We supply clinics with arm prostheses, and need a powered hand for adults who have lost a left hand below the elbow.
The wearer controls it with two muscle sensors in the forearm socket, and uses it all day at home and at work.

1. A motor-driven left hand with four fingers and a thumb. Each digit opens and closes on its own.
2. It must make a fist, a hook, a pinch between thumb and index finger, and a key grip against the side of the fingers.
3. At most 220 mm long with its wrist coupling, 95 mm wide across the knuckles, and 650 g.
4. Power grip of 152 N with all five digits. From open to fist in 1.5 s.
5. It carries a 350 N bag in the hooked fingers with the power off. Nothing moves when power returns.
6. It bears a 500 N push on the palm, and 900 N of leaning on the four knuckles of a fist.
7. Everyday blows on the backs of open fingers must do no damage. It bears a knock of 80 N on the thumb's pad or nail, or on a closed finger.
8. It fits our quick-disconnect wrist coupling: three M3 threads on a 28 mm circle, a 20 mm pilot standing 1 mm proud, and a four-pole coaxial socket. The forearm battery gives 7.4 V and at most 6 A.
9. Dry daily wear, with dust and sweat. No washing or immersion.
10. A clinic can change one finger with hand tools, leaving the other digits in place.
11. 200 left hands a year. The maker is a small precision-mechanics workshop. The volume pays for simple moulds, not for injection tools.

**Design reasoning**

## What each digit must deliver

A 152 N grip is 30.4 N per digit. It bears in the crook of the finger, where the lever to the knuckle is 52 mm at most, counting the tip's own turn. That asks for 30.4 × 0.052 = 1.6 N m. A fist in 1.5 s asks for 60°/s over 90°.

The bag puts 350 / 4 = 87.5 N on each finger. In half-bent fingers that is about 3.7 N m, or 5.3 N m if the handle slips to 15 mm beyond the middle joints. Holding therefore asks for two to three times the driving torque, without current. An 80 N knock on the thumb's pad, 83 mm from its axis, is 6.6 N m.

## Where five motors fit

| Choice | Taken | Why the others lose |
|---|---|---|
| Motors | One per digit: four in the palm, one in the thumb | One motor with cords cannot move digits singly. The 44 mm gearmotor is longer than a 40 mm first segment |
| Knuckle reducer | Worm, 30:1 | Spur gears turn back under the bag, so each digit would need a brake. A screw on a 7.5 mm crank keeps only 5.3 mm of lever at the ends of 90°, so 3.7 N m asks 700 N of it, against 490 N on the worm |
| Middle joint | Rigid link from the housing | A second motor has no room. A cord only pulls |
| Thumb swing | By hand, two places 60° apart | A sixth motor at 1.15 A makes 6.9 A, above the 6 A limit |

The finger axes stand about 20 mm apart, and the palm is 83 mm wide. Each housing is 10.6 mm wide at the knuckle, between finger cheeks 18.6 mm across.

## A worm that drives and holds

The 12 mm gearmotor gives 0.145 N m. Through 30 teeth, at 0.43 for the worm set and 0.92 for its bushes, the knuckle gets 0.145 × 30 × 0.43 × 0.92 = 1.7 N m. Speed is 13,125 rpm / 35 / 30 = 12.5 rpm, or 75°/s.

The lead angle is 4.9°. An efficiency of 0.43 means a friction angle of about 6.4°, so the wheel cannot turn the worm. Shaking narrows that margin, so it needs a test.

At peak torque the teeth carry 1.9 N m / 7.53 mm = 252 N. With 3 mm of working width, module 0.5 and a form factor of 0.4, the roots see 252 / (3 × 0.5 × 0.4) = 420 MPa. Bronze does not bear that. Worm and wheel are both case-hardened steel, in molybdenum grease. The workshop's hob cuts no throat, so it leaves stock and two small saws hollow the working flanks.

The bag puts 490 N along the worm, or 700 N with the slipped handle. A thrust ball bearing rated 930 N at rest takes it and keeps it off the gearhead's shaft. The lengths in that row scatter by 0.3 mm either way, so a shim is picked for each drive.

## Fingers that give way from behind

A worm-locked finger would take every blow on its teeth. So the wheel closes the finger through two dogs, and opens it through a spiral spring of 59 N mm. A blow from behind folds the finger up to 90° against the spring. The price is a weak opening, with 59 to 118 N mm at the knuckle.

Torque leaves the hub by a 3.7 mm square axle. Steel discs with six lobes spread it into the nylon cheeks. A crossed four-bar link bends the long fingers' tips by 101° while the knuckle turns 90°, which makes the crook for a bag.

A closed finger cannot fold further. An 80 N knock at its middle joint, 37 mm below the housing's seat, tips the housing about the seat's front edge. The two seat screws, 2.4 mm behind that edge, would alone see 80 × 37 / 2.4 / 2 = 620 N each, and about 710 N from a knock at the joint's outer edge. M1.6 screws of class 10.9, tightened to 0.24 N m, hold 750 N, and tightening can scatter by more than the difference. So two more stand at the heel, 10.4 mm behind the edge, where the worse knock pulls each with 80 × 43 / 10.4 / 2 = 165 N. The palm cover has a hole for each.

## A thumb loaded both ways

The thumb pushes and is pushed, so it has no relief. Its wheel is fixed on a square axle in a steel fork, and the drive walks round it. Four screws hold its housing, as in a finger. The fork swings on a 4 mm pin. A sprung 5 mm ball in 90° dimples holds either place with about 1 N m. A folded rubber boot closes the gap to the palm.

## Carrying the bag to the wrist

The bag pulls about 110 mm from the wrist plate: 39 N m. The chassis bears on the plate up to 13.6 mm behind the hand's centre line. This puts the four M3 screws 17.0 and 8.8 mm from the tipping edge, and loads the worse pair with 910 N each, of 2000 N preload.

## How the pieces are made at 200 hands a year

| Pieces | Material | Process and what it asks |
|---|---|---|
| Chassis, housings, thumb frame | 7075-T6 | Milled; seats and holes reached square |
| Wrist plate | 6061-T6 | Milled from two sides |
| Side caps | 7075-T6 | Turned |
| Worms, worm wheels | 16MnCr5 | Turned; wheels hobbed; hardened, bearing surfaces ground |
| Hubs, axles, discs, fork | 42CrMo4 | Turned or milled; squares broached or milled |
| Covers, finger segments, thumb shells and tip | PA12 | Powder printed, no tools; working fits sized afterwards |
| Links | Stainless 301 | Laser-cut, holes reamed |
| Joint pins, detent sleeve | Stainless 303 | Turned |
| Relief and detent springs | Spring steel | Wound |
| Return springs | Stainless 301 | Coiled |
| Pads, boot, keypad | NBR, CR, EPDM | Simple compression moulds |
| Board | FR4 | Reflow |

Gearmotors, bearings, bushes, dowels, screws, plugs and the wrist coupling are bought.

## Leads and power

Each motor has one 1.5 mm lead with a latching plug on the palm's board. The thumb's lead hangs in a 34 mm loop over a span of 26 mm at most. Five bridges limited to 1.15 A draw 5.75 A together, and the electronics 0.07 A, behind a 6.3 A fuse. The controller stores each digit's motor count at every stop and on power loss, so it need not home at power-up.

## Building it, and changing a finger

Each finger is built complete with its drive. The chassis takes the palm cover, boot, thumb, wrist plate and board, then the four fingers and the back cover. To change a finger, the clinic takes the hand off the forearm, removes the back cover's three screws, unplugs the lead and undoes two seat screws, and two heel screws through their holes in the palm cover. The finger lifts 1.7 mm off its dowels and draws out along its motor, under the board.

## Check against the brief

- Separate digits: met, with a motor for each. Fist and hook: met by layout, as the knuckles turn 90° and the long tips 101°. Pinch and key grip: provided by the thumb's two places, to be tested.
- Two muscle sensors: two analogue inputs provided, control of single digits to be tested.
- All-day use: a full grip puts 420 MPa on the roots, of 860 for good, and 1,470 MPa on the flanks, of 2,000 for a million grips. Wear is to be tested.
- Length 199 mm of 220, width 83 mm of 95, mass about 590 g of 650: met.
- Grip: 1.7 / 0.052 × 5 = 163 N by calculation. The 7% in hand rests on the worm's assumed efficiency, so it is to be tested. Closing in 1.2 s: met at the motor's stated speed.
- Bag with power off: met by calculation for the teeth under a still load in the crooks, with 490 / (3 × 0.5 × 0.4) = 817 MPa at the roots, of 860 for good. The added load of walking and the creep of the nylon cheeks must still be worked out. With the handle slipped along the tips, the teeth are loaded above their endurance limit: 700 / (3 × 0.5 × 0.4) = 1,170 MPa at the roots, of 860 for good and 2,100 at rest. This stays open until we know how many such carries they last; if too few, the teeth need more working width. To be tested.
- No movement at power-up: to be tested with the firmware.
- Palm push: estimated at 630 N per wrist screw, of 2000 N. To be tested.
- Leaning: 225 N per knuckle, 16 mm above the seat, pulls each seat screw with 225 × 16 / 10.2 / 2 = 176 N. If two knuckles take it all, and it bears 7 mm below the seat, each heel screw sees 450 × 7 / 10.4 / 2 = 151 N of 750 N, where the seat screws alone would see 656 N. To be tested.
- Blows on open fingers: folding provided, to be tested.
- 80 N knock: closed finger met by calculation, as each heel screw sees 165 N of the 750 N that it holds. Thumb's pad: met by calculation, with a thin margin, only up to 83 mm from the axis, where the 880 N on the teeth stays within the bearing's 930 N; not shown, and to be tested, at the very end, where 990 N would mark the bearing. The mark grows with the square of the load, to (990 / 930)² = 1.13 times the 1/10,000 of a ball's diameter that the rating allows, which a slow worm does not feel. The teeth's flanks have next to nothing to spare there: their 2,250 MPa at 880 N become 2,250 × ∛(990 / 880) = 2,340, of 2,400 at rest. The saws' tolerance must be reckoned into that before release. A knock on the nail pushes the worm against its front bush instead, to be tested. Nobody should lean on the thumb. Someone will, and may fall when the teeth break, so a sheet packed with each hand tells the clinic to warn the wearer at the fitting. A warning doesn't remove the hazard, which remains open: the thumb needs stronger teeth, or a way to yield without breaking.
- Coupling: met, with three M3 screws on a 28 mm circle, a recess 1.2 mm deep for the 20 mm pilot, and the four-pole socket. Supply: met by calculation. At 1.2 A each, five motors would take the whole 6 A, and the electronics another 3.3 × 0.15 / 7.4 = 0.07 A. So the bridges are limited to 1.15 A: 5 × 1.15 + 0.07 = 5.82 A, for 4% less peak torque. The bridges may stray by more than the 3% left, so the workshop measures each hand's current and sets its limit to suit.
- Environment: dust and sweat to be tested. There are no seals, so rain is a risk.
- Finger change: met, with seven screws and one plug, while the other digits stay on.
- Volume: no injection tools are needed. That the workshop can make 200 a year isn't shown; its hours per hand must be added up.

The long fingertip lever leaves a pinch of only about 20 N between the pads, still to be measured.

design.py (build123d, millimetres) builds the pieces and their assembly, and ends with product, the parts list, where each made piece names the folder of its shop programs. Its other words: bodies: what moves as one, the first standing still; joins: how the copies of a body hold; joints: a tree, each at 0 in the pose drawn; holds_by: the pair that keeps a setting, or hand, or load; stops: copies that meet at the end of a range; loops: pins that close a linkage; couples: gears, screws, belts and cables; followers: pushed along until they touch; springs: their two ends; cables: drawn only; order: each copy with the way it comes from, and how far; show: about six seconds of the product at work; stands: false if it is held, hung or bolted down; mounted: what a wall, door or bench holds; slings: cloth or cord fast to two bodies; part_of: the larger machine; yearly: how many are made in a year; spec: the ratings, loads, sizes and flows of such a product; drives: what moves each axis; tools: tool points with their payload. Part 1 of 4:

FILE: design.py
"""Myoelectric hand, left: four finger modules and a thumb, each with its own self-locking worm drive."""

import functools
import math
from bisect import bisect
from collections import namedtuple
from itertools import accumulate

from build123d import *


# The hand's frame: x from the wrist plate to the fingertips, y toward the back, z toward the thumb side.
AXIS_HEIGHT = 50.2
# The fingers fan out by their splay, and roll on the arch of the knuckles, so that they close together in a fist.
Finger = namedtuple("Finger", "knuckle splay roll flexion size")
FINGERS = {
    "index": Finger((90.3, 1.4, 28.2), 1.5, 6, 30, "long"),
    "middle": Finger((93.2, 7, 7.9), -2.5, 2, 2, "long"),
    "ring": Finger((87.4, 6, -11.9), -6.5, -2, 2, "long"),
    "little": Finger((83.2, 0, -32), -10.5, -6, 2, "short"),
}
KNUCKLE_RANGE = 90
FIRST_LENGTH = {"long": 40, "short": 34.5}

# Worm set, 30:1; its lead angle of 4.9 degrees holds the load without current
# No bronze wheel that fits in the knuckle bears the grip, so the wheel is case-hardened and phosphated, and runs in molybdenum grease under a polished worm, at 0.12 m/s at most
MODULE, TEETH, WORM_PITCH_D, CENTRES, WORM_TILT, BACKLASH = 0.5, 30, 5.8, 10.45, 15, 0.04
LEAD_ANGLE = math.degrees(math.asin(MODULE / WORM_PITCH_D))
LEAD = math.pi * MODULE / math.cos(math.radians(LEAD_ANGLE))
WORM_D, WORM_ROOT_D = WORM_PITCH_D + 2 * MODULE, WORM_PITCH_D - 2.5 * MODULE
WHEEL_PITCH_D = TEETH * LEAD / math.pi
WHEEL_D, WHEEL_HALF, THUMB_WHEEL_HALF = WHEEL_PITCH_D + 2 * MODULE, 3.3, 3
# The hob cuts no throat, so it leaves stock on the flanks. Two small saws then hollow the four flanks round every second tooth that the worm can reach:
# the large one those that face that tooth, the small one its own. So each flank wraps the worm over a width of 3
HOB_STOCK, THROAT_SAWS, THROAT_SAW_W, THROAT_TILT, THROAT_BEYOND, THROAT_TAPER, THROAT_SINK = 0.12, (11, 6), 0.4, 5.5, 24, 0.2, 0.05
# On the teeth: 252 N in a full grip, 490 N with the hook's load in the crooks, 700 N with it 15 mm along the tips, and 880 N from a knock on the thumb.
# Their roots then bear 420, 810, 1150 and 1450 MPa, of 860 for good and 2100 at rest; their flanks, before they bed in, 1470, 1850, 2100 and 2250 MPa, of 2000 for a million grips and 2400 at rest
# Places along the worm's axis, from the pitch point toward the fingertip
NOSE_END, THREAD_FRONT, THREAD_BACK, NECK_END, SHOULDER, TAIL_END, MOTOR_FACE = 5.2, 2.4, -2.9, -4.7, -7.6, -11.4, -15
NOSE_D, NECK_D, JOURNAL_D, TAIL_D, WORM_PLAY, TAIL_PLAY, ROOM_D, ROOM_END = 3, 4.5, 5, 4, 0.03, 0.02, 7.1, 2.7
# The worm runs in two bushes. The rear one bears 21 of its 140 MPa in the worst hook grip; the front one's face takes the thrust of opening
END_FLOAT, BUSH_D, BUSH_W, BUSH_PILOT_D, BUSH_CHAMFER, REAR_BUSH_D, REAR_BUSH_FROM, REAR_BUSH_TO = 0.05, 5, 3, 4.8, 0.5, 8, -7.3, -4.8
BUSH_FROM = THREAD_FRONT + END_FLOAT
BUSH_TO = BUSH_FROM + BUSH_W
# The thrust of a grip goes through a ball bearing, rated 930 N at rest, and a shim on to the gearhead's threaded nose. The lengths in this row scatter by 0.3 either way,
# so the shim is picked for each drive: the worm is pushed home, the race's depth under the motor's face and the nose's length are gauged, and 0.05 to 0.1 of float is left
THRUST_D, THRUST_W, THRUST_WASHER, SHIM_BORE, SHIM_T, SHIM_GRADES = 9, 4, 1.2, 5, 0.4, "0.05 to 0.75 in steps of 0.05"
THRUST_END = SHOULDER - THRUST_W
MOUNT_END = THRUST_END - SHIM_T
MOUNT_D, MOUNT_PITCH, MOUNT_DEPTH = 10, 0.75, 4
MOTOR_D, MOTOR_LENGTH, CRADLE_D = 12, 44, 12.3
SHAFT_D, SHAFT_FLAT, SHAFT_PLAY, SHAFT_IN, SHAFT_BORE_DEPTH, CHIP_ROOM, SHAFT_MOUTH_D = 2, 1.8, 0.05, 2.9, 3.2, 3, 2.6
SHAFT_PILOT_D = 2 * SHAFT_FLAT - SHAFT_D + SHAFT_PLAY
# Relief: the wheel closes the finger through two dogs on the hub, and opens it through a spiral spring, against which a blow folds it
HUB_D, HUB_PLAY, HUB_MOUTH_D, WHEEL_BORE, DOG_W, DOG_R, DOG_FROM, DOG_TO, DOG_ROOT = 6, 0.04, 4.9, 6, 3, 4.7, -3, -1.35, 1.05
DOG_PLAY, DOG_POCKET_R, DOG_HUB_R, DOG_CORNER, DOG_FLOOR = 0.02, 5.5, 3.6, 0.8, -1.3
# The spiral holds the finger on its dogs with 59 N mm, eight times its weight; it works only under a blow, at 1400 MPa with the finger folded right in
SPIRAL_T, SPIRAL_W, SPIRAL_R, SPIRAL_PITCH, SPIRAL_TURNS, SPIRAL_PRELOAD, SPIRAL_FROM, SPIRAL_ANGLE = 0.5, 2, 3.45, 0.57, 4, 90, 1.05, -90
HOOK_R, HOOK_INNER, HOOK_OUTER, CUP_D, CUP_FLOOR, NOTCH_W, SLIT_W, SLIT_FLOOR, SLIT_CUTTER_D = 0.55, 0.5, 0.8, 12, 1, 1.4, 0.6, 2.35, 8
# A lug in the housing stands in a gap of the wheel, and ends its travel both ways with flat faces; the open one is the digit's datum
STOP_ANGLE, STOP_R, STOP_TOP, STOP_ROOT, STOP_FACE_R, STOP_RELIEF = -90, 5, -1.5, 1.05, 7, 2
# The axle's square goes 2.45 deep into each disc, clear of both lead-ins: the worst hook grip, 5.3 N m, presses its flats with 450 of their 800 MPa, and twists it with 270 of 460
AXLE_W, AXLE_R, AXLE_HALF, AXLE_THREAD, AXLE_PLAY, AXLE_PRESS, AXLE_PILOT_D = 3.7, 0.5, 8.6, 5.5, 0.04, 0.02, 3.6
# The hub runs in two flanged plastic bearings, which close the case and bear 45 of their 80 MPa in the worst hook grip
BEARING_D, BEARING_PRESS, BEARING_W, FLANGE_D, FLANGE_T, FLANGE_SEAT, FLANGE_PLAY = 7, 0.05, 2.4, 11, 0.5, 5, 0.2

# Knuckle housing
HOUSING_HALF, BELLY_R, FRONT_R, RIDGE_R, RIDGE_FROM, RIDGE_TO, RIDGE_ROUND = 5.3, 9.6, 11.2, 15, 60, 93, 4
FOOT_HALF, FOOT_FRONT, FOOT_TOP, FOOT_ROUND, FOOT_RUN_OUT, FOOT_COVE = 6.5, -9.2, 11.7, 3, -9.5, 3
TAIL_HALF, TAIL_CENTRE = FOOT_HALF - FOOT_ROUND, -15.8
SEAT_Y, HEEL_X, HEEL_TOP, CORNER_R = -3, -22, 1.5, 1.5
SEAT_SCREWS, SEAT_THREAD = [(-11.8, -3.9), (-11.8, 3.9)], 4.6
# A push on a shut finger tips its housing about the seat's front edge, so the seat runs flat right up to the belly, and its screws are of class 10.9, tightened to 0.24 N m
SEAT_TOE, TOE_GAP = -9.2, 0.2
# Two short hardened dowels under the heel locate each housing, and take its side loads off the screws
SEAT_DOWELS, DOWEL_D, DOWEL_LENGTH, DOWEL_OUT, DOWEL_PLAY, DOWEL_PRESS, DOWEL_DEPTH = [(-16, -4.3), (-16, 4.3)], 2.5, 6, 1.6, 0.02, 0.02, 2.4
# A knock on a shut finger would pull its seat screws with 710 of the 750 N that they hold, so two more screws hold each housing at the heel, where they see 165 N.
# The thumb needs them too, as it is loaded both ways, where a finger would fold
HEEL_SCREWS, HEEL_GRIP, HEEL_SINK_D = [(-19.8, -4.4), (-19.8, 4.4)], 3, 3.2
CAVITY_D, CAVITY_HALF, CAP_D, CAP_PRESS = 16.5, 3.4, 17, 0.04
SLOT_W, SLOT_FLOOR, SLOT_CUTTER_D, SLOT_FROM, SLOT_TO = 1.8, 8.8, 14, -24, 14
LEAD_IN = 0.3

# Hub disc
DISC_D, DISC_T = 13.2, 1
# Its boss is a spline, with a lobe under each hole, pressed into a cheek that is broached after printing; the lobes press the cheek with 11 MPa in a full grip, and 31 in the worst hook grip
SPLINE_D, SPLINE_ROOT_D, FLUTE_D, LOBE_ROUND, SPLINE_PRESS = 12.3, 9.8, 3.2, 0.5, 0.06
DISC_HOLES, DISC_HOLE_D, DISC_HOLE_R, DISC_HOLE_DEPTH = 6, 1.3, 5.1, 0.9
DISC_SLOT_W, DISC_SLOT_FROM, DISC_SLOT_TO, DISC_SLOT_DEPTH, DISC_SLOT_ANGLE = 1, 3.6, 5.2, 0.6, 30
DISC_RECESS_D, DISC_RECESS, DISC_EDGE = 5.2, 0.6, 0.2
WAFER_D, WAFER_T, WAFER_LENGTH = 5, 0.8, 5  # the flat-headed M2 screw of hubs and middle joints

# Crossed four-bar linkage, and the middle joint with its return spring
ANCHOR_R, ANCHOR_ANGLE, LINK_PIN = 11, 8, (4.5, -8.5)
PIN_D, PIN_LENGTH, LINK_T, LINK_W, LINK_EYE_R, LINK_PLAY, PIN_PRESS = 2, 10, 1.5, 3.2, 2, 0.05, 0.05
# The link's pins are oversize, so that the one in the housing's reamed hole stays tight when the cheeks of a shut finger no longer cover it
LINK_PIN_D = PIN_D + 0.01
LINK_BOWS = ((7.5, 2.6), (-9, -1.1))
# The pin's head and its screw's head each overlap a reamed cheek by 0.7 all round; the screw seats on the pin's end, and does not squeeze the cheeks
JOINT_PIN_D, JOINT_HEAD_D, JOINT_HEAD_T, JOINT_PIN_END, JOINT_THREAD, JOINT_MOUTH_D, JOINT_PLAY, TIP_PLAY = 3.5, WAFER_D, 0.9, -7.55, 5.9, 2.3, 0.06, 0.1
DRIVER_SLOT_W, DRIVER_SLOT_DEPTH = 0.6, 0.5
# The return spring keeps the linkage free of play, and helps the spiral with 8 N mm; it works between 200 and 890 MPa
SPRING_WIRE, SPRING_R, SPRING_TURNS, SPRING_PITCH, SPRING_LEG, SPRING_LEAN, SPRING_PRELOAD = 0.7, 4.2, 7, 0.72, 8, 20, 30
SPRING_SEAT, SPRING_ROOM, MANDREL_D, MANDREL_HALF = SPRING_R + SPRING_WIRE / 2, 3.05, 7, 3
WINDOW_HALF, WINDOW_LENGTH, LUG_HALF, LUG_R, LUG_EYE_R = 5.2, 16.5, 5, 5.5, 2.6
LUG_HOLE_AT, LUG_HOLE_D, LUG_HOLE_DEPTH = (5, -4.2), 1.6, 0.8

# Skins, as rows of (x, palm side, back side, half width, fullness on the palm side, fullness on the back)
CHEEK_R, CHEEK_HALF, CHEEK_IN, CHEEK_GAP = 10, 9.4, 5.55, 0.35
JOINT_R, JOINT_HALF, SHOULDER_X = 5.9, 8.4, 6.2
RIM_LINE, RIM_BLEND = [(-4, 9.2), (1, 10.6), (7, 14.3), (11, 16.8)], 2
FIRST_ROWS = {
    "long": [(0, -10, 10.4, 9.3, 4.4, 4.4), (7.5, -9.3, 15.6, 9, 4.4, 3.2), (14, -7.9, 12.8, 8.1, 4.4, 2.8), (23, -6.8, 8.8, 7.4, 4.6, 2.7), (32, -6.5, 6.9, 7.9, 5, 3.3), (40, -5.9, 5.9, 8.4, 4.6, 4.6)],
    "short": [(0, -10, 10.4, 9.3, 4.4, 4.4), (7.5, -9.3, 15.6, 9, 4.4, 3.2), (13.5, -7.9, 13, 8.2, 4.4, 2.8), (21, -6.8, 9.2, 7.6, 4.6, 2.7), (28, -6.5, 7.1, 8, 5, 3.3), (34.5, -5.9, 5.9, 8.4, 4.6, 4.6)],
}
TIP_ROWS = {
    "long": [(4, -9, 5.8, 8, 3, 3.8), (15, -12, 3, 7.5, 2.8, 3), (25, -15.4, -1, 7.4, 2.6, 2.7), (34, -17.4, -5.6, 7.3, 2.5, 2.7), (43.2, -17.8, -9.8, 7, 2.4, 2.6)],
    "short": [(4, -9, 5.8, 8.1, 3, 3.8), (13, -11, 4, 7.8, 2.8, 3), (21, -13, 1.6, 7.6, 2.6, 2.7), (30, -14.2, -2.2, 7.5, 2.5, 2.7), (39, -14.2, -5.8, 7.2, 2.4, 2.6)],
}
TIP_DOME, RELIEF_DEPTH = 7, 0.3
# Pads: place of the screw on the pad's seat, slope of the seat, and length. The grip pattern has two ovals, as (middle, length, width), and round them lines that run straight toward the root
PAD_SEATS = {"long": ((15.2, -7.4), -14, 30), "short": ((14.8, -6.6), -10, 26)}
PAD_OVALS = {"long": [(12, 7.4, 3.4), (11.6, 13, 6)], "short": [(8.6, 7, 3.6), (9, 11, 6)]}
PAD_LINES, PAD_LINE_ROOT, PAD_LINE_STEP, PAD_LINE_SPREAD = 4, 4, 2.3, 1.9
PAD_TAB_R, PAD_TAB_BLEND, PAD_UNDER_HEAD, PAD_SLEEVE_D, PAD_SLEEVE_H, PAD_RIB, PAD_DOVETAIL, GROOVE_W = 3, 2, 3.3, 2.2, 3, (5, 3, 2), 10, 0.5
NAILS = {"long": (36.5, 15, 10), "short": (33, 13, 10), "thumb": (84, 21, 15)}

# Thumb: it swings about a line along x, and its drive walks round a wheel that is fixed in the fork
SWING_Y, SWING_Z, PIVOT_X, SWING_PIN_D, SWING_PLAY, SWING_PIN_LENGTH, DRIFT_D = -12.5, 10, 17.5, 4, 0.05, 30, 2.5
SWING_DRAWN, SWING_RANGE, SWING_FLOOR = 20, 60, 7.5  # from opposed to lying along the palm
FORK_RISE, FORK_SHIFT, FORK_R, FORK_WEB, FORK_PLAY, FORK_RAMP, FORK_RAMP_ANGLE = 16.2, 8.5, 8, 3.6, 0.1, 0.8, 30
# 70 N on a greased ball in a 90 degree dimple hold the thumb in each of its two places with 1 N m, and with 1.5 N m when dry; a full grip twists it with 0.4.
# The ball is captive behind the lip of its sleeve, and a ramp on the fork pushes it back as the thumb goes in
DETENT_R, DETENT_ANGLE, BALL_D, DIMPLE_ANGLE, DETENT_BORE, DETENT_LIFT = 8, -72, 5, 90, 5.1, 0.8
SLEEVE_D, SLEEVE_PRESS, SLEEVE_LENGTH, SLEEVE_LIP_D, SLEEVE_LIP_T = 6.5, 0.03, 5, 4.5, 0.2
SLEEVE_CONE = (DETENT_BORE - SLEEVE_LIP_D) / 2 / math.tan(math.radians(59))
DIMPLE_DEPTH = BALL_D / 2 / math.sin(math.radians(DIMPLE_ANGLE / 2)) - BALL_D / 2 + DETENT_LIFT
DIMPLE_D = 2 * DIMPLE_DEPTH * math.tan(math.radians(DIMPLE_ANGLE / 2))
DETENT_SPRING = {"wire": 1, "outer": 5, "active_coils": 5, "free_length": 12.2, "fitted_length": 10}
THUMB_DRAWN, THUMB_SHUT, THUMB_RANGE, THUMB_DRIVE_TILT = 20, -5, 60, 7
THUMB_SEAM, THUMB_WALL, SKIRT_R, SKIRT_FROM, SKIRT_TO = 47, 1.4, 10.3, 165, 325
THUMB_ROWS = [(-15.8, -10, 16, 12, 3.2, 2.4), (0, -10, 17.2, 12.6, 3.6, 2.5), (15, -8.8, 17.8, 12.2, 3, 2.3), (30, -7.8, 16.6, 11.6, 2.6, 2.2), (THUMB_SEAM, -7.8, 16.6, 12, 2.4, 2.3)]
THUMB_TIP_ROWS = [(THUMB_SEAM + 0.2, -7.4, 16.1, 11.5, 2.4, 2.3), (61, -8.4, 16.8, 11.6, 2.4, 2.3), (72, -7.8, 13.2, 11.2, 2.3, 2.5), (83, -5.2, 9.6, 10, 2.2, 2.7), (93, -2.4, 6.4, 8.6, 2.1, 2.6)]
# The thumb's frame has a finger's seat, and two hardened cross pins that carry both shells and line them up: the drive's 1.9 N m press them with 10 MPa, and a knock with 26
FRAME_STEP, FRAME_NECK, FRAME_BEND, FRAME_END, FRAME_LOW, FRAME_TAIL, FRAME_HALF, FRAME_PLAY = HEEL_X, -18.5, -25.5, -41, -7.5, 3.8, 3.5, 0.1
FRAME_PINS, FRAME_PIN_LENGTH, FRAME_BOSS_D = [(-24.7, -5.7), (-38.5, -8.6)], 14, 4.6
FRAME_PIN_HOLE = FRAME_PIN_LENGTH / 2 + 0.5
THUMB_SCREW, INSERT_FACE, THUMB_HEAD = (59.5, 7.5), 8.6, 10.6
SPIGOT_Y, SPIGOT_SIZE, SPIGOT_END, SPIGOT_CHIN = 4.2, (20.4, 19.6), 62.5, 54
THUMB_PAD_EDGE, THUMB_PAD_T = [(57, -12), (59.5, -3), (64, 4), (71, 6), (82, 4.4), (95, 1.5)], 1.6
THUMB_RIDGES, THUMB_RIDGE_AT, THUMB_RIDGE_SLOPE, THUMB_RIDGE_PITCH = 5, (72, -5.6), 14, 2
# The boot, from the heel round the little finger's side: foot and waist on the palm, and half of its shoulder and hem in the thumb's frame
BOOT_FOOT = [(2.9, -22, 7), (6.4, -21.6, -3.6), (16.6, -19, -8.6), (29.6, -16.6, -7.6), (41.6, -13, -3.6), (46.4, -11.4, 10), (48.4, -11, 25.4), (35, -8, 35), (16, -8.4, 30.6), (3.6, -11.6, 25.4)]
BOOT_WAIST = [(3.4, -25, 7), (7.2, -25, -2.6), (16.4, -23, -7.6), (28.6, -21, -5.6), (39.6, -20, -2.4), (42.5, -19, 10), (43, -19, 26), (33, -17, 35), (16, -17, 31), (4.2, -19.5, 24)]
BOOT_SHOULDER = [(-16.8, 5, 0), (-13, 1, 10), (-3, -6, 12.8), (9, -9, 11.4), (20, -10, 8), (25, -13, 0)]
BOOT_HEM = [(-14, 10.6, 0), (-10.8, 7.4, 8.6), (-2, 0.4, 12.4), (10, -3.4, 11.4), (22, -5.2, 8.8), (29, -7.8, 0)]
# A moulding can't be as thin as a film, so its wrinkles are three folds, each as deep as the thumb's travel asks there: the soft rubber stretches by a fifth at most
BOOT_FOLDS, BOOT_STEPS, BOOT_STRETCH, BOOT_WALL, BOOT_LAND, BOOT_GRIP, BOOT_SEAM = 3, 36, 1.2, 0.9, 2.4, 0.1, 7
BOOT_OPENING, BOOT_OPENING_Y = [(2, 1.2), (6, -3.2), (12, -7.2), (28, -6.2), (40.5, -3), (45.5, 10), (47.5, 24), (36, 33), (18, 32), (8, 29), (2, 25)], -9.8  # x, z
HEEL_NOTCH = (34, (-29, 18))  # diameter and centre of the room for the thumb's heel in the wrist plate

CAGE_D, CAGE_FROM, CAGE_TO, CAGE_BORE, CAGE_BALLS, CAGE_BALL_D, CAGE_BALL_X = 37, -22.6, -14.6, 31, 20, 3, -18.4
LOCK_D, LOCK_TO, LUG_D, LOCK_LUGS, BAND_D, NECK_D_WRIST = 38, -9.4, 42, 6, 39.2, 38
# The coaxial socket goes in from the hand's side, and the plate, whose hole passes the lead's plug, traps its flange
PILOT_D, PILOT_H, PILOT_DEPTH, PILOT_PLAY, SOCKET_D, SOCKET_FLANGE_D, LEAD_HOLE_D, COUPLING_PCD, COUPLING_SINK = 20, 1, 1.2, 0.05, 15, 18, 14.5, 28, 0.2

# Palm: sections of (z, y) points from the middle of the back, round the thumb side
PLATE_T, PLATE_TOP, PLATE_EDGE, COVER_WALL, FRONT_WALL, COVER_PLAY = 2.5, 6, 0.8, 1.6, 1.3, 0.15
WRIST_QUARTER = [(0, 22.3), (10.8, 20.9), (20, 16.5), (26.2, 9.3)]
WRIST_HALF = [*WRIST_QUARTER, (28.5, 0), *[(z, -y) for z, y in WRIST_QUARTER[:0:-1]]]
PALM_ROWS = {
    PLATE_T: [*WRIST_HALF, *[(-z, -y) for z, y in WRIST_HALF]],
    28: [(0, 22), (13, 20.3), (23.6, 15.2), (31.4, 7.2), (35.2, -2.6), (32.7, -10.4), (24.5, -15), (13, -17), (0, -17.2), (-13, -17.2), (-24.6, -15.2), (-32, -9.2), (-33.6, 0), (-30.8, 9.8), (-23.7, 16.5), (-12.5, 20.7)],
    55: [(0, 21), (14, 19.6), (26, 15.4), (34.8, 9.7), (37.4, 0), (35.4, -7.5), (27, -10.6), (14, -10.2), (0, -10.3), (-14, -11.1), (-27.5, -11.6), (-36.4, -8), (-38.4, 1), (-35.2, 10.4), (-26.7, 15.5), (-14, 19.4)],
    86: [(0, 20.4), (14.5, 19.7), (28, 15.4), (37.7, 12.2), (39.6, 1.5), (37.4, -6.6), (28, -9.4), (14.5, -9.3), (0, -9.3), (-15, -9.5), (-30.6, -10), (-41, -7.4), (-43.4, 1), (-40.4, 10.4), (-31, 14), (-15, 18.5)],
}
SEAM, SEAM_ROUND = [(0, -1.8), (63.5, 3.4), (67.5, -0.7), (90, -0.7)], 4
# The fingers' heel screws come out through holes in the palm cover, each with a rim that reaches up to the chassis, and clears the dowel beside it by 0.15
HEEL_WAY_D, HEEL_RIM_D = 3.4, 4.8
# Between its two sides the palm cover ends behind the fingers' seat screws, so that they come out past it
PALM_SIDE, PALM_EDGE, BACK_EDGE, EDGE_ROUND = -10.6, -13.5, -13.4, 1.2
SCOOP_R, SCOOP_DEPTH, SCOOP_LEAN, SCOOP_Y = 7, 1.6, 25, 16
# From each scoop a shallow valley runs toward the wrist, as between the tendons of a hand: its radius, its depth at the scoop, where it runs out, and how much closer to the middle it lies there
VALLEY_R, VALLEY_DEPTH, VALLEY_END, VALLEY_GATHER = 40, 0.45, 30, 0.65
KEYPAD_X, KEYPAD_SIZE, KEYPAD_T, KEY_Z, KEY_D, KEY_RISE, STEM_D, STEM_GAP, LIGHT_D = 17.3, (36, 11), 0.9, 12.4, 8.4, 0.5, 3, 0.4, 2.4
KEYPAD_R, KEYPAD_Y, KEY_ROUND, KEY_GROOVE_W, KEY_GROOVE_DEPTH = 42.5, 21.3, 0.6, 0.5, 0.2

# Chassis
CHASSIS_LOW, CHASSIS_FLOOR, CHASSIS_TOP, WEB_TOP, LEAD_NOTCH = -6.8, -4.4, 6, 2.4, -2
BEAM_BACK, BEAM_FRONT, TONGUE_FRONT, LIP_BACK, LIP_HALF, LIP_T = HEEL_X - 0.3, -10.3, SEAT_TOE - TOE_GAP, -13.8, 10.4, 2.5
WALL_FRONT, WALL_HALF = PIVOT_X - FORK_R - FORK_PLAY, 25.7
POST_BACK, POST_FRONT, POST_LOW, POST_SIDES, EAR_LOW = PIVOT_X + FORK_R + FORK_PLAY, 40.5, -19.2, (-1.8, 7, 13.4), -16
SWING_PIN_STOP, SWING_RELIEF = PLATE_TOP + SWING_PIN_LENGTH + 0.3, 0.6
RAILS = [((8, -10.1), (69, -19.3), 3.3), ((8, 4.3), (76, -0.9), 3.1)]
WRIST_THREAD, WRIST_DOWEL_DEPTH, FLOOR_THREAD, BOARD_THREAD, BOARD_BOSS_D, SEAT_DRILL = 7.5, 5.2, 4.2, 5.8, 4.4, 12
# The foot stands on the wrist plate with four screws and two dowels, and the board's two posts carry it 13.6 to the back. The hook's 39 N m pull a palm-side screw with 910 N,
# and 500 N on the palm with 630 N, of the 2000 N to which it is tightened
WRIST_SCREWS, WRIST_DOWELS = [(y, side * z) for y, z in ((-3.4, 23.1), (4.8, 22.7)) for side in (-1, 1)], [(-1, -16.5), (-1, 16.5)]  # y, z
FOOT_END, FOOT_SIDES, CORNER_TOP, CORNER_FROM, BOARD_POST_D = 16, (-10.6, 4.3), 7.6, 19.5, 4
BACK_SCREWS = [(11.5, -20), (11.5, 20)]  # y, z
PALM_SCREWS = [(11.5, -10, -20.8), (57.4, CHASSIS_LOW, -27), (59.5, CHASSIS_LOW, 27)]  # x, y of the chassis there, z
TIE_SCREW = (58.3, 0.7)  # x, z; it passes between two motors
# The board stands clear of the motors under it by more than a finger rises to leave its dowels
BOARD_Y, BOARD_T, BOARD_FROM, BOARD_TO, BOARD_HALF, BOARD_CORNER = 13.6, 1, 6.5, 45, 16, 2
BOARD_HOLES, SWITCH_HEIGHT, FINGER_LIFT = [(9.6, -13.2), (9.6, 13.2), (41.8, 1.7)], 1.9, DOWEL_OUT + 0.1
BOARD_SEATS = [BOARD_Y, BOARD_Y, CORNER_TOP]  # y of the chassis under each hole; the last has a spacer
# Sockets: x, and the side of the board that the lead comes from; width, depth, height, and how deep the plug goes in
MOTOR_SOCKETS = {"index": (23.4, 1), "middle": (31.9, 1), "ring": (31.9, -1), "little": (23.4, -1), "thumb": (40.4, 1)}
SOCKET_MOUTH, MOTOR_SOCKET, WRIST_SOCKET, WRIST_SOCKET_AT, PLUG_LENGTH = 13, (7, 4, 1.75, 2.6), (13.75, 6.1, 2, 3.7), (29.5, -15.5), 5
LEAD_D, LEAD_BEND, LEAD_PINCH, SUPPLY_D, SUPPLY_BEND, SUPPLY_WAY = 1.5, 4.6, 0.1, 2.6, 8, -1.8
# The thumb's lead is pinched against the frame where it leaves the thumb, and clipped to the palm cover; between the two it hangs in a loop
LEAD_EXIT, LEAD_EXIT_ANGLE, CLIP_AT, CLIP_D, CLIP_H, CLIP_ROOT = (14.6, -2), -75, (43.5, -11.4, 18), 4.2, 2.4, 48.1
SUPPLY_VOLTS = 7.4
CLEAR = {1.6: 1.8, 2: 2.2, 3: 3.4}
SINK = {2: 4.5, 3: 6.7}


def polar(radius, degrees, centre=(0, 0)):
    return (centre[0] + radius * math.cos(math.radians(degrees)), centre[1] + radius * math.sin(math.radians(degrees)))


def turned(point, degrees):
    return polar(math.hypot(*point), math.degrees(math.atan2(point[1], point[0])) + degrees)


def section(x, y0, y1, z0, z1, under, over, mid):
    """The outline across X at x, widest at y = mid; a fullness of 2 is an ellipse, 6 is nearly square."""
    edges = []
    for high, power in ((y1 - mid, over), (y0 - mid, under)):
        turns = [k * math.pi / 400 for k in range(401)]
        fine = [Vector(x, mid + high * (abs(math.sin(t)) ** (2 / power) if 0 < k < 400 else 0),
                       (z0 + z1) / 2 + (z1 - z0) / 2 * math.copysign(abs(math.cos(t)) ** (2 / power), math.cos(t))) for k, t in enumerate(turns)]
        run = [0, *accumulate((b - a).length for a, b in zip(fine, fine[1:]))]
        spots = [(bisect(run, s := run[-1] * k / 12) - 1, s) for k in range(1, 12)]
        points = [fine[0], *(fine[i] + (fine[i + 1] - fine[i]) * ((s - run[i]) / (run[i + 1] - run[i])) for i, s in spots), fine[-1]]
        ways = [Vector(0, way * high, 0).normalized() * (run[-1] / 12) for way in (1, -1)]
        edges.append(Edge.make_spline(points, ways, parameters=list(range(13)), scale=False))
    return Wire(edges)


def evened(rows, count):
    """Rows at even steps, on curves that pass through the given ones and never overshoot them."""
    steps = [math.hypot(b[0] - a[0], max(abs(v - u) for u, v in zip(a[1:5], b[1:5]))) for a, b in zip(rows, rows[1:])]
    rates = [[(v - u) / h for u, v in zip(a, b)] for a, b, h in zip(rows, rows[1:], steps)]
    slopes = [rates[0], *([2 * p * q / (p + q) if p * q > 0 else 0 for p, q in zip(a, b)] for a, b in zip(rates, rates[1:])), rates[-1]]
    out = []
    for i in range(count):
        s, k = i * sum(steps) / (count - 1), 0
        while k < len(steps) - 1 and s > steps[k]:
            s, k = s - steps[k], k + 1
        t, h = s / steps[k], steps[k]
        out.append([(1 + 2 * t) * (1 - t) ** 2 * a + t * (1 - t) ** 2 * h * p + t * t * (3 - 2 * t) * b + t * t * (t - 1) * h * q
                    for a, b, p, q in zip(rows[k], rows[k + 1], slopes[k], slopes[k + 1])])
    return out


def skin(rows, wall=0, mid=None):
    """Full rows of a limb that is the same on both sides; with wall, of what lies that far under its skin."""
    return [(x, y0 + wall, y1 - wall, wall - half, half - wall, under, over, (y0 + y1) / 2 if mid is None else mid) for x, y0, y1, half, under, over in rows]


END_STEPS = (0.12, 0.25, 0.4, 0.55, 0.7, 0.82, 0.92, 0.98)


def barrel(row, radius, edge):
    """Rows that close a limb beyond row as a barrel about z with rounded edges, from its far end inward."""
    x, _, _, z0, z1, under, over, mid = row
    return [(x + radius * math.sqrt(1 - f * f), mid - abs(radius) * f, mid + abs(radius) * f, z0 + edge * (1 - f) ** 1.3, z1 - edge * (1 - f) ** 1.3, under, over, mid) for f in END_STEPS[:-1]]


def domed(rows, depth, wall=0):
    """The rows with their last end closed as a dome of that depth."""
    fine, end = evened(rows, 60), rows[-1][0] - math.copysign(wall, depth)
    depth -= math.copysign(wall, depth)
    cap = []
    for f in END_STEPS[::-1]:
        x = end - depth * (1 - math.sqrt(1 - f * f))
        a, b = next((a, b) for a, b in zip(fine, fine[1:]) if (a[0] - x) * (b[0] - x) <= 0)
        _, y0, y1, z0, z1, under, over, mid = (u + (v - u) * (x - a[0]) / (b[0] - a[0]) for u, v in zip(a, b))
        cap.append((x, mid + (y0 - mid) * f, mid + (y1 - mid) * f, z0 * f, z1 * f, under, over, mid))
    return [r for r in rows if (end - r[0]) / depth > 1.05] + cap


def lofted(rows, count=22, at=Plane.XY):
    return Solid.make_loft([at * section(*r) for r in evened(rows, count)])


@functools.cache
def first_skin(size):
    rows = skin(FIRST_ROWS[size], mid=0)
    return lofted(barrel(rows[0], -CHEEK_R, 2.2) + rows + barrel(rows[-1], JOINT_R, 1.6)[::-1], 34)


@functools.cache
def tip_skin(size, wall=0):
    return lofted(domed(skin(THUMB_TIP_ROWS if size == "thumb" else TIP_ROWS[size], wall), TIP_DOME + 2 * (size == "thumb"), wall))


@functools.cache
def thumb_skin(wall=0, past=0):
    rows = skin(THUMB_ROWS, wall, mid=4)
    rows[-1] = (rows[-1][0] + past, *rows[-1][1:])
    return lofted(domed(rows[::-1], -13, wall)[::-1], 24)


def palm_outline(x, wall=0, at_x=None):
    """The palm's section at x, or what lies wall under it."""
    line = Edge.make_spline([Vector(x if at_x is None else at_x, y, z) for z, y in PALM_ROWS[x]], periodic=True, parameters=list(range(17)))
    if wall:
        curve = line.geom_adaptor()
        spots = [(Vector(curve.Value(k / 2)), Vector(curve.DN(k / 2, 1)).normalized()) for k in range(32)]
        line = Edge.make_spline([p + Vector(0, -t.Z, t.Y) * wall for p, t in spots], periodic=True, parameters=list(range(33)))
    return Wire([line])


@functools.cache
def palm_skin(wall=0):
    return Solid.make_loft([palm_outline(x, wall, x - 0.5 if wall and x == PLATE_T else x) for x in PALM_ROWS])


def ring_through(points):
    return Edge.make_spline([Vector(p) for p in points], periodic=True, parameters=list(range(len(points) + 1)))


def pleat(length, reach):
    """A strip that is folded into that length and draws out to reach, as (along, outward) at even steps."""
    waves = [math.sin(2 * math.pi * BOOT_FOLDS * (k + 0.5) / BOOT_STEPS) for k in range(BOOT_STEPS)]
    steepest = next(angle for angle in (math.radians(k / 4) for k in range(80, 480)) if reach * sum(math.cos(angle * wave) for wave in waves) <= length * BOOT_STEPS)
    along, outward = ([0, *accumulate(share(steepest * wave) for wave in waves)] for share in (math.cos, math.sin))
    return [(length * a / along[-1], length * b / along[-1]) for a, b in zip(along, outward)]


def onto(faces, point):
    """Where the middle of the boot's wall lies when it is glued to the nearest of the faces there, and the way out of that face."""
    face = min(faces, key=lambda face: face.distance_to(point))
    spot = face.closest_points(point)[0]
    return Axis(spot + face.normal_at(spot) * (BOOT_WALL / 2 - BOOT_GRIP), face.normal_at(spot))


@functools.cache
def boot_sections():
    """The boot's wall at each of its ribs, as the points of its outside and of its inside: a land for the glue on the palm, the folds, and a land on the thumb."""
    rim = Solid.extrude(Face(palm_outline(PLATE_T)), (-PLATE_T, 0, 0))
    palm, thumb = ([face for solid in solids for face in solid.faces() if face.geom_type != GeomType.PLANE] for solids in ((palm_skin(), rim), (THUMB_PLACE * thumb_skin(),)))
    finer = lambda points: [Vector(ring_through(points).geom_adaptor().Value((k / 3 + BOOT_SEAM) % len(points))) for k in range(3 * len(points))]
    shoulder, hem = ([(THUMB_PLACE * Pos(*p)).position for p in (*half, *[(x, y, -z) for x, y, z in half[-2:0:-1]])] for half in (BOOT_SHOULDER, BOOT_HEM))
    feet = [onto(palm, point) for point in finer(BOOT_FOOT)]
    ribs = [Edge.make_bezier(foot.position + foot.direction * BOOT_WALL, b, c, onto(thumb, d).position) for foot, b, c, d in zip(feet, *map(finer, (BOOT_WAIST, shoulder, hem)))]
    poses = [SWING_PLACE * Rot(-swing, 0, 0) * Pos(0, FORK_RISE, FORK_SHIFT) * Rot(0, 0, THUMB_SHUT + flexion) * THUMB_PLACE.inverse() for swing in (0, SWING_RANGE) for flexion in (0, THUMB_RANGE)]

    def folded(k):
        rib, round_it = ribs[k], lambda t: (ribs[(k + 1) % len(ribs)] @ t - ribs[k - 1] @ t).normalized()
        reach = max(((pose * Pos(rib @ 1)).position - rib @ 0).length for pose in poses) / BOOT_STRETCH
        folds = [rib @ (t := along / rib.length) + round_it(t).cross(rib % t).normalized() * outward for along, outward in pleat(rib.length, reach)]
        land = lambda faces, t: [onto(faces, rib @ t + onto(faces, rib @ t).direction.cross(round_it(t)).normalized() * (2 * t - 1) * BOOT_LAND * share).position for share in (1 / 3, 2 / 3, 1)]
        return [*land(palm, 0)[::-1], *folds[:-1], *land(thumb, 1)]

    middle = [folded(k) for k in range(len(ribs))]
    normals = [[(right - left).cross(after - before).normalized() for left, right, before, after in zip(middle[k - 1], middle[(k + 1) % len(middle)], [rib[0], *rib], [*rib[1:], rib[-1]])] for k, rib in enumerate(middle)]
    return [[[p + n * side * BOOT_WALL / 2 for p, n in zip(*pair)] for side in (1, -1)] for pair in zip(middle, normals)]


def boot_faces():
    """The boot's outside, the edge of its hem, its inside and the edge of its foot."""
    through = lambda points: Edge.make_spline(points, parameters=list(range(len(points))))
    wires = [Wire([through(outer), Edge.make_line(outer[-1], inner[-1]), through(inner[::-1]), Edge.make_line(inner[0], outer[0])]) for outer, inner in boot_sections()]
    return Shell.make_loft([*wires, wires[0]]).faces()


def polygon(points, plane=Plane.XY):
    """A flat outline whose face looks along the plane's z."""
    turning = sum(a[0] * b[1] - a[1] * b[0] for a, b in zip(points, [*points[1:], points[0]]))
    return plane * Face(Wire.make_polygon([(*p, 0) for p in (points if turning > 0 else points[::-1])]))


def rectangle(x0, x1, y0, y1, plane=Plane.XY):
    return polygon([(x0, y0), (x1, y0), (x1, y1), (x0, y1)], plane)


def circle(d, centre=(0, 0), plane=Plane.XY):
    return plane * Face(Wire.make_circle(d / 2, Plane(origin=(*centre, 0))))


def half_section(points, plane=Plane.XY):
    """The section of a turned shape from (diameter, height) points, about the plane's z."""
    return polygon([(d / 2, z) for d, z in points], Plane(origin=plane.origin, x_dir=plane.x_dir, z_dir=-plane.y_dir))


def turn(points, plane=Plane.XY, mode=Mode.ADD):
    revolve(half_section(points, plane), Axis(plane.origin, plane.z_dir), mode=mode)


def countersunk(size, depth, recess=0, recess_d=0):
    """The section of a countersunk clearance hole that goes down from z = 0."""
    mouth = [(0, 2), (recess_d or SINK[size], 2), *([(recess_d, -recess)] if recess_d else []), (SINK[size], -recess)]
    return [*mouth, (CLEAR[size], -recess - (SINK[size] - CLEAR[size]) / 2), (CLEAR[size], -depth), (0, -depth)]


def led_in(d, depth):
    """The section of a hole with a lead-in, that goes down from z = 0."""
    return [(0, 0), (d + 2 * LEAD_IN, 0), (d, -LEAD_IN), (d, -depth), (0, -depth)]


def plan(y, place=Location()):
    """The plane at height y on which a sketch reads (x, z); it looks toward the palm."""
    return Plane(place * Plane.XZ.offset(-y).location)


def across(x):
    """The plane at x on which a sketch reads (y, z); it looks toward the fingertips."""
    return Plane.YZ.offset(x)


def knuckle_place(name):
    return Pos(*FINGERS[name].knuckle) * Rot(0, -FINGERS[name].splay, 0) * Rot(FINGERS[name].roll, 0, 0)


ANCHOR = polar(ANCHOR_R, ANCHOR_ANGLE)
WORM_PLANE = Plane(origin=(*polar(CENTRES, 90 + WORM_TILT), 0), x_dir=(*polar(1, WORM_TILT - 90), 0), z_dir=(*polar(1, WORM_TILT), 0))
SWING_PLACE = Pos(PIVOT_X, SWING_Y, SWING_Z) * Rot(180 - SWING_DRAWN, 0, 0)
FORK_PLACE = SWING_PLACE * Pos(0, FORK_RISE, FORK_SHIFT)
THUMB_PLACE = FORK_PLACE * Rot(0, 0, THUMB_DRAWN)
DRIVE_IN_THUMB = Rot(0, 0, THUMB_DRIVE_TILT) * Rot(0, 180, 0)
MOTOR_END = (DRIVE_IN_THUMB * WORM_PLANE.offset(MOTOR_FACE - MOTOR_LENGTH).location).position
LEAD_WAY = Plane(origin=(*LEAD_EXIT, LEAD_PINCH - FOOT_HALF - LEAD_D / 2), x_dir=(0, 0, 1), z_dir=(*polar(1, LEAD_EXIT_ANGLE), 0))
DETENT_AT = polar(DETENT_R, 180 - DETENT_ANGLE, (SWING_Y, SWING_Z))
BALL_X = PIVOT_X + FORK_R + BALL_D / 2 - DETENT_LIFT


def link_length(size):
    return math.dist(ANCHOR, (FIRST_LENGTH[size] + LINK_PIN[0], LINK_PIN[1]))


def linkage(size, flexion):
    """The middle joint's angle, and the link's direction, at that flexion of the knuckle."""
    (x, y), length, crank = turned(ANCHOR, flexion), FIRST_LENGTH[size], math.hypot(*LINK_PIN)
    reach = math.hypot(x - length, y)
    toward = math.degrees(math.atan2(y, x - length) + math.acos((reach**2 + crank**2 - link_length(size) ** 2) / (2 * reach * crank)))
    pin = polar(crank, toward, (length, 0))
    return (math.degrees(math.atan2(LINK_PIN[1], LINK_PIN[0])) - toward + 90) % 360 - 90, math.degrees(math.atan2(pin[1] - y, pin[0] - x)) - flexion


# ---------------------------------------------------------------- knuckle drive, the same in all five digits


def housing_outline(grow=0):
    """The housing seen along the knuckle axis: belly, front, ridge, motor face and heel."""
    front = polar(RIDGE_R - FRONT_R, RIDGE_FROM)
    blend = RIDGE_FROM - math.degrees(math.acos((BELLY_R - FRONT_R) / (RIDGE_R - FRONT_R)))
    slope, fall = math.radians(WORM_TILT), math.radians(RIDGE_TO)
    on_face = lambda y: ((MOTOR_FACE - y * math.sin(slope)) / math.cos(slope), y)
    tail = on_face((RIDGE_R + grow - MOTOR_FACE * math.cos(fall) / math.cos(slope)) / (math.sin(fall) - math.tan(slope) * math.cos(fall)))
    toe = (-math.sqrt((BELLY_R + grow) ** 2 - SEAT_Y**2), SEAT_Y)
    with BuildSketch() as outline:
        with BuildLine():
            ThreePointArc(toe, polar(BELLY_R + grow, -90), polar(BELLY_R + grow, blend))
            Line(polar(BELLY_R + grow, blend), polar(FRONT_R + grow, blend, front))
            ThreePointArc(polar(FRONT_R + grow, blend, front), polar(FRONT_R + grow, 0, front), polar(RIDGE_R + grow, RIDGE_FROM))
            ThreePointArc(polar(RIDGE_R + grow, RIDGE_FROM), polar(RIDGE_R + grow, 80), polar(RIDGE_R + grow, RIDGE_TO))
            Polyline(polar(RIDGE_R + grow, RIDGE_TO), tail, on_face(HEEL_TOP), (HEEL_X, HEEL_TOP), (HEEL_X, SEAT_Y), toe)
        make_face()
        fillet([outline.vertices().sort_by_distance((*p, 0))[0] for p in (toe, on_face(HEEL_TOP))], CORNER_R)
    return outline.sketch.face()

def ridge_rounding(grow=0):
    """What the rounding of the ridge takes off both sides: along the tail, then round the knuckle."""
    start = Plane(origin=(0, 0, 0), x_dir=(*polar(1, RIDGE_TO), 0), z_dir=(*polar(1, RIDGE_TO - 90), 0))
    inner, flat, r = RIDGE_R - RIDGE_ROUND, HOUSING_HALF - RIDGE_ROUND, RIDGE_ROUND + grow
    with BuildPart() as rounding:
        for side in (1, -1):
            with BuildSketch(start, mode=Mode.PRIVATE) as corner:
                add(rectangle(inner, inner + r + 1, side * flat, side * (FOOT_HALF + 1)))
                add(circle(2 * r, (inner, side * flat)), mode=Mode.SUBTRACT)
            extrude(corner.sketch, amount=-HEEL_X, dir=-start.z_dir)
            revolve(corner.sketch.faces(), Axis((0, 0, 0), (0, 0, -1)), 150)
    return rounding.part


def tail_rounding():
    """What the rounding of the foot takes off beside the tail, with its run-out."""
    with BuildPart() as rounding:
        for side in (1, -1):
            pilot = side * (FOOT_HALF + 0.5)
            with BuildSketch(across(FOOT_RUN_OUT), mode=Mode.PRIVATE) as corner:
                add(rectangle(FOOT_TOP - FOOT_ROUND, RIDGE_R + 1, side * TAIL_HALF, pilot))
                add(circle(2 * FOOT_ROUND, (FOOT_TOP - FOOT_ROUND, side * TAIL_HALF)), mode=Mode.SUBTRACT)
            extrude(corner.sketch, amount=FOOT_RUN_OUT - HEEL_X, dir=(-1, 0, 0))
            revolve(corner.sketch.faces(), Axis((FOOT_RUN_OUT, 0, pilot), (0, -side, 0)), 90)
    return rounding.part


def wheel_room():
    """The floor of the housing's wheel room, round its stop lug."""
    with BuildSketch() as room:
        Circle(CAVITY_D / 2)
        add(rectangle(STOP_R, CAVITY_D, -DOG_W / 2, DOG_W / 2, Plane.XY.rotated((0, 0, STOP_ANGLE))), mode=Mode.SUBTRACT)
        fillet([room.vertices().sort_by_distance((*turned((CAVITY_D / 2, side * DOG_W / 2), STOP_ANGLE), 0))[0] for side in (1, -1)], STOP_ROOT)
    return room.sketch.face()


@functools.cache
def make_knuckle_housing():
    with BuildPart() as housing:
        extrude(housing_outline(), amount=FOOT_HALF, both=True)
        with BuildSketch(plan(0)):
            with Locations(*[(FOOT_FRONT + 20 - FOOT_COVE, side * (HOUSING_HALF + 5)) for side in (1, -1)]):
                RectangleRounded(40, 10, FOOT_COVE)
        extrude(amount=20, both=True, mode=Mode.SUBTRACT)
        add(ridge_rounding(), mode=Mode.SUBTRACT)
        with BuildSketch(plan(FOOT_TOP)):
            add(rectangle(HEEL_X, TAIL_CENTRE, -FOOT_HALF, FOOT_HALF))
            add(circle(2 * TAIL_HALF, (TAIL_CENTRE, 0)), mode=Mode.SUBTRACT)
        extrude(amount=-RIDGE_R, mode=Mode.SUBTRACT)
        add(tail_rounding(), mode=Mode.SUBTRACT)
        extrude(rectangle(HEEL_X, SEAT_TOE, -BELLY_R, SEAT_Y), amount=FOOT_HALF, both=True, mode=Mode.SUBTRACT)
        # flange's seat, bearing's seat, wheel room and cap seat
        flange = FLANGE_D + FLANGE_PLAY
        turn([(0, -HOUSING_HALF), (flange, -HOUSING_HALF), (flange, -FLANGE_SEAT), (BEARING_D + 2 * LEAD_IN, -FLANGE_SEAT), (BEARING_D, LEAD_IN - FLANGE_SEAT), (BEARING_D, CAVITY_HALF),
              (CAP_D, CAVITY_HALF), (CAP_D, HOUSING_HALF - LEAD_IN), (CAP_D + 2 * LEAD_IN, HOUSING_HALF), (0, HOUSING_HALF)], mode=Mode.SUBTRACT)
        extrude(Pos(0, 0, -CAVITY_HALF) * wheel_room(), amount=2 * CAVITY_HALF, dir=(0, 0, 1), mode=Mode.SUBTRACT)
        extrude(circle(CAVITY_D, plane=Plane.XY.offset(STOP_TOP)), amount=CAVITY_HALF - STOP_TOP, mode=Mode.SUBTRACT)
        # motor cradle and thread, thrust bearing's room, rear bush's seat, worm room and front bush's seat
        core, reamed = MOUNT_D - MOUNT_PITCH, BUSH_TO - BUSH_CHAMFER
        turn([(0, 2 * MOTOR_FACE), (CRADLE_D, 2 * MOTOR_FACE), (CRADLE_D, MOTOR_FACE), (MOUNT_D, MOTOR_FACE), (MOUNT_D, MOTOR_FACE + MOUNT_DEPTH), (core, MOTOR_FACE + MOUNT_DEPTH), (core, REAR_BUSH_FROM),
              (REAR_BUSH_D, REAR_BUSH_FROM), (REAR_BUSH_D, REAR_BUSH_TO), (ROOM_D, REAR_BUSH_TO), (ROOM_D, ROOM_END), (BUSH_D, ROOM_END), (BUSH_D, reamed), (BUSH_PILOT_D, reamed), (BUSH_PILOT_D, BUSH_TO),
              (0, BUSH_TO)], WORM_PLANE, Mode.SUBTRACT)
        with BuildSketch():
            with BuildLine():
                sweep_of_cutter = CenterArc((0, 0), SLOT_FLOOR + SLOT_CUTTER_D / 2, SLOT_FROM, SLOT_TO - SLOT_FROM, mode=Mode.PRIVATE)
            SlotArc(sweep_of_cutter, SLOT_CUTTER_D)
        extrude(amount=SLOT_W / 2, both=True, mode=Mode.SUBTRACT)
        extrude(circle(PIN_D, ANCHOR), amount=FOOT_HALF, both=True, mode=Mode.SUBTRACT)
        for at in SEAT_SCREWS + HEEL_SCREWS:
            extrude(circle(1.6, at, plan(SEAT_Y)), amount=-SEAT_THREAD, mode=Mode.SUBTRACT)
        for x, z in SEAT_DOWELS:
            turn(led_in(DOWEL_D + DOWEL_PLAY, DOWEL_DEPTH), plan(SEAT_Y, Pos(x, 0, z)), Mode.SUBTRACT)
    return housing.part


@functools.cache
def make_side_cap():
    thick, seat, d, flange = HOUSING_HALF - CAVITY_HALF, FLANGE_SEAT - CAVITY_HALF, CAP_D + CAP_PRESS, FLANGE_D + FLANGE_PLAY
    with BuildPart() as cap:
        turn([(BEARING_D, 0), (d - 0.2, 0), (d, LEAD_IN), (d, thick), (flange, thick), (flange, seat), (BEARING_D + 2 * LEAD_IN, seat), (BEARING_D, seat - LEAD_IN)])
    return cap.part


def shaft_section(play=0):
    """The gearhead's shaft with its flat."""
    with BuildSketch() as shaft:
        Circle((SHAFT_D + play) / 2)
        add(rectangle(SHAFT_FLAT - (SHAFT_D - play) / 2, SHAFT_D, -SHAFT_D, SHAFT_D), mode=Mode.SUBTRACT)
    return shaft.sketch.face()


@functools.cache
def make_worm():
    flank = math.tan(math.radians(20))
    gap = lambda r: LEAD / 4 + (r - WORM_PITCH_D / 2) * flank
    r0, r1, nose, journal, tail = WORM_ROOT_D / 2, WORM_D / 2 + 0.1, NOSE_D - WORM_PLAY, JOURNAL_D - WORM_PLAY, TAIL_D - TAIL_PLAY
    one_turn = Solid.sweep(polygon([(r0, -gap(r0)), (r1, -gap(r1)), (r1, gap(r1)), (r0, gap(r0))], Plane.XZ), Edge.make_helix(LEAD, LEAD, WORM_PITCH_D / 2), is_frenet=True)
    with BuildPart() as worm:
        turn([(0, THREAD_BACK), (WORM_D, THREAD_BACK), (WORM_D, THREAD_FRONT - LEAD_IN), (WORM_D - 2 * LEAD_IN, THREAD_FRONT), (0, THREAD_FRONT)])
        for k in range(-3, 2):
            add(Pos(0, 0, k * LEAD) * one_turn, mode=Mode.SUBTRACT, clean=False)
        turn([(0, THREAD_FRONT), (nose, THREAD_FRONT), (nose, NOSE_END - 0.2), (nose - 0.4, NOSE_END), (0, NOSE_END)])
        turn([(0, TAIL_END), (tail - 0.4, TAIL_END), (tail, TAIL_END + 0.2), (tail, SHOULDER), (journal, SHOULDER), (journal, NECK_END), (NECK_D, NECK_END), (NECK_D, THREAD_BACK), (0, THREAD_BACK)])
        extrude(Pos(0, 0, TAIL_END) * shaft_section(SHAFT_PLAY), amount=SHAFT_BORE_DEPTH, dir=(0, 0, 1), mode=Mode.SUBTRACT)
        # the shaft's lead-in, and the pilot, which goes on for the broach's chips
        floor = TAIL_END + SHAFT_BORE_DEPTH + CHIP_ROOM
        turn([(0, TAIL_END), (SHAFT_MOUTH_D, TAIL_END), (SHAFT_PILOT_D, TAIL_END + (SHAFT_MOUTH_D - SHAFT_PILOT_D) / 2), (SHAFT_PILOT_D, floor), (0, floor)], mode=Mode.SUBTRACT)
    return worm.part


BASE_R, WHEEL_ROOT_R = WHEEL_PITCH_D / 2 * math.cos(math.radians(20)), WHEEL_PITCH_D / 2 - 1.25 * MODULE


def half_tooth(r, stock=0):
    """Half of the angle that a wheel's involute tooth takes up at that radius."""
    involute = lambda r: math.tan(a := math.acos(min(1, BASE_R / r))) - a
    return math.degrees((LEAD / 2 + 2 * stock - BACKLASH) / WHEEL_PITCH_D + involute(WHEEL_PITCH_D / 2) - involute(r))


def wheel_teeth():
    """The outline of the worm wheel as it is hobbed, with a tooth on x."""
    edges, step = [], 360 / TEETH
    for k in range(TEETH):
        at = lambda r, side: (*polar(r, k * step + side * half_tooth(r, HOB_STOCK)), 0)
        flank = lambda side: [at(r, side) for r in (BASE_R, WHEEL_PITCH_D / 2, WHEEL_D / 2)]
        edges += [Edge.make_three_point_arc(*flank(-1)), Edge.make_three_point_arc(*(at(WHEEL_D / 2, side) for side in (-1, 0, 1))), Edge.make_three_point_arc(*flank(1)[::-1]),
                  Edge.make_three_point_arc(at(BASE_R, 1), (*polar(WHEEL_ROOT_R + 0.02, (k + 0.5) * step), 0), (*turned(at(BASE_R, -1), step), 0))]
    return Wire(edges)


def swept_dog(start, travel):
    """All that a dog, or the housing's lug, passes as it turns clockwise from start."""
    half, far = DOG_W / 2 + DOG_PLAY, WHEEL_D
    corner = polar(half / math.sin(math.radians(travel / 2)), start - travel / 2 + 180)
    return polygon([corner, turned((far, half), start), polar(far, start - travel / 2), turned((far, -half), start - travel)])


def stop_gap(start, travel):
    """The gap in a wheel's rim in which the housing's lug stands; it is wider at the teeth, to clear the lug's root."""
    with BuildSketch() as gap:
        Circle(WHEEL_D / 2 + 1)
        add(swept_dog(start, travel), mode=Mode.INTERSECT)
        with BuildLine(mode=Mode.PRIVATE):
            beyond = math.degrees(math.asin(DOG_W / WHEEL_D)) + STOP_RELIEF
            rim = CenterArc((0, 0), STOP_FACE_R + 1, start + beyond, -travel - 2 * beyond)
        SlotArc(rim, 2)
        Circle(DOG_HUB_R, mode=Mode.SUBTRACT)
    return gap.sketch.face()


def dog_pocket():
    """The room in a finger's wheel in which the hub's two dogs turn back; one half opens into the stop's gap."""
    half = DOG_W / 2 + DOG_PLAY
    with BuildSketch() as pocket:
        Circle(DOG_POCKET_R)
        add(swept_dog(180, KNUCKLE_RANGE), mode=Mode.INTERSECT)
        corners = [turned((math.sqrt(DOG_POCKET_R**2 - half**2), side * half), 180 - KNUCKLE_RANGE * (side < 0)) for side in (1, -1)]
        fillet([pocket.vertices().sort_by_distance((*p, 0))[0] for p in corners], DOG_CORNER)
        add(stop_gap(STOP_ANGLE + KNUCKLE_RANGE, KNUCKLE_RANGE))
        Circle(DOG_HUB_R + 0.01)
    return pocket.sketch.face()


def thumb_gap():
    return stop_gap(STOP_ANGLE - THUMB_SHUT - THUMB_DRIVE_TILT, THUMB_RANGE)


SPIRAL_PLANE = Plane.XY.rotated((0, 0, SPIRAL_ANGLE))
HOOK_FACE = HOOK_R - SPIRAL_T / 2


def spring_cup():
    """The room for the spiral in a finger's wheel, with the notch for its outer hook."""
    with BuildSketch() as cup:
        Circle(CUP_D / 2)
        add(rectangle(0, WHEEL_D / 2 + 1, HOOK_FACE, HOOK_FACE + NOTCH_W, SPIRAL_PLANE))
        fillet(cup.vertices().sort_by_distance((*turned((CUP_D / 2, HOOK_FACE), SPIRAL_ANGLE), 0))[0], HOOK_FACE)
    return cup.sketch.face()


def throat_flanks():
    """The two flanks of the gap beside the tooth on x: each with its saw's diameter, the side on which the gap lies, and its points at the root, the base circle, the pitch circle and beyond the tips."""
    flank = [(WHEEL_ROOT_R - THROAT_SINK, half_tooth(BASE_R) + THROAT_TAPER), *((r, half_tooth(r)) for r in (BASE_R, WHEEL_PITCH_D / 2, WHEEL_D / 2 + 0.1))]
    return [(d, side, [polar(r, tooth + side * angle) for r, angle in flank]) for d, tooth, side in zip(THROAT_SAWS, (360 / TEETH, 0), (-1, 1))]


def straddled_teeth(start, travel):
    """The angles of every second tooth of those that pass the worm while the hub turns on from start."""
    first, step = 90 + WORM_TILT + start, 360 / TEETH
    return [k * step for k in range(TEETH) if first - THROAT_BEYOND < k * step - step / 2 < first + travel + THROAT_BEYOND][::2]


FINGER_THROATS, THUMB_THROATS = straddled_teeth(0, KNUCKLE_RANGE), straddled_teeth(-THUMB_SHUT - THUMB_DRIVE_TILT - THUMB_RANGE, THUMB_RANGE)


@functools.cache
def saw_cuts():
    """What the rims of the two saws sweep as their corners follow the four flanks."""
    cuts = []
    for d, side, (root, base, pitch, tip) in throat_flanks():
        with BuildPart() as cut:
            with BuildSketch():
                with BuildLine():
                    ThreePointArc(base, pitch, tip)
                    Polyline(tip, *((x, root[1] + side * THROAT_SAW_W) for x in (tip[0], root[0])), root, base)
                make_face()
            sweep(path=Edge.make_circle(d / 2, Plane.XZ.shift_origin((d / 2, 0, 0)), 120, 240), normal=(0, 0, 1))
        cuts += [cut.part, Rot(180, 0, 0) * cut.part]
    return cuts


def toothed_rim(half, throats):
    twist = math.degrees(half * math.tan(math.radians(LEAD_ANGLE)) / (WHEEL_PITCH_D / 2))
    with BuildPart() as rim:
        add(Solid.make_loft([Pos(0, 0, side * half) * Rot(0, 0, side * twist) * wheel_teeth() for side in (-1, 1)], ruled=True))
        for angle in throats:
            for cut in saw_cuts():
                add(Rot(0, 0, angle) * Rot(-THROAT_TILT, 0, 0) * cut, mode=Mode.SUBTRACT, clean=False)
    return rim.part


@functools.cache
def make_worm_wheel():
    with BuildPart() as wheel:
        add(toothed_rim(WHEEL_HALF, FINGER_THROATS))
        extrude(Pos(0, 0, DOG_FLOOR) * dog_pocket(), amount=WHEEL_HALF, dir=(0, 0, -1), mode=Mode.SUBTRACT)
        extrude(Pos(0, 0, CUP_FLOOR) * spring_cup(), amount=WHEEL_HALF, dir=(0, 0, 1), mode=Mode.SUBTRACT)
        turn(led_in(WHEEL_BORE, 2 * WHEEL_HALF), -Plane.XY.offset(DOG_FLOOR), Mode.SUBTRACT)
    return wheel.part
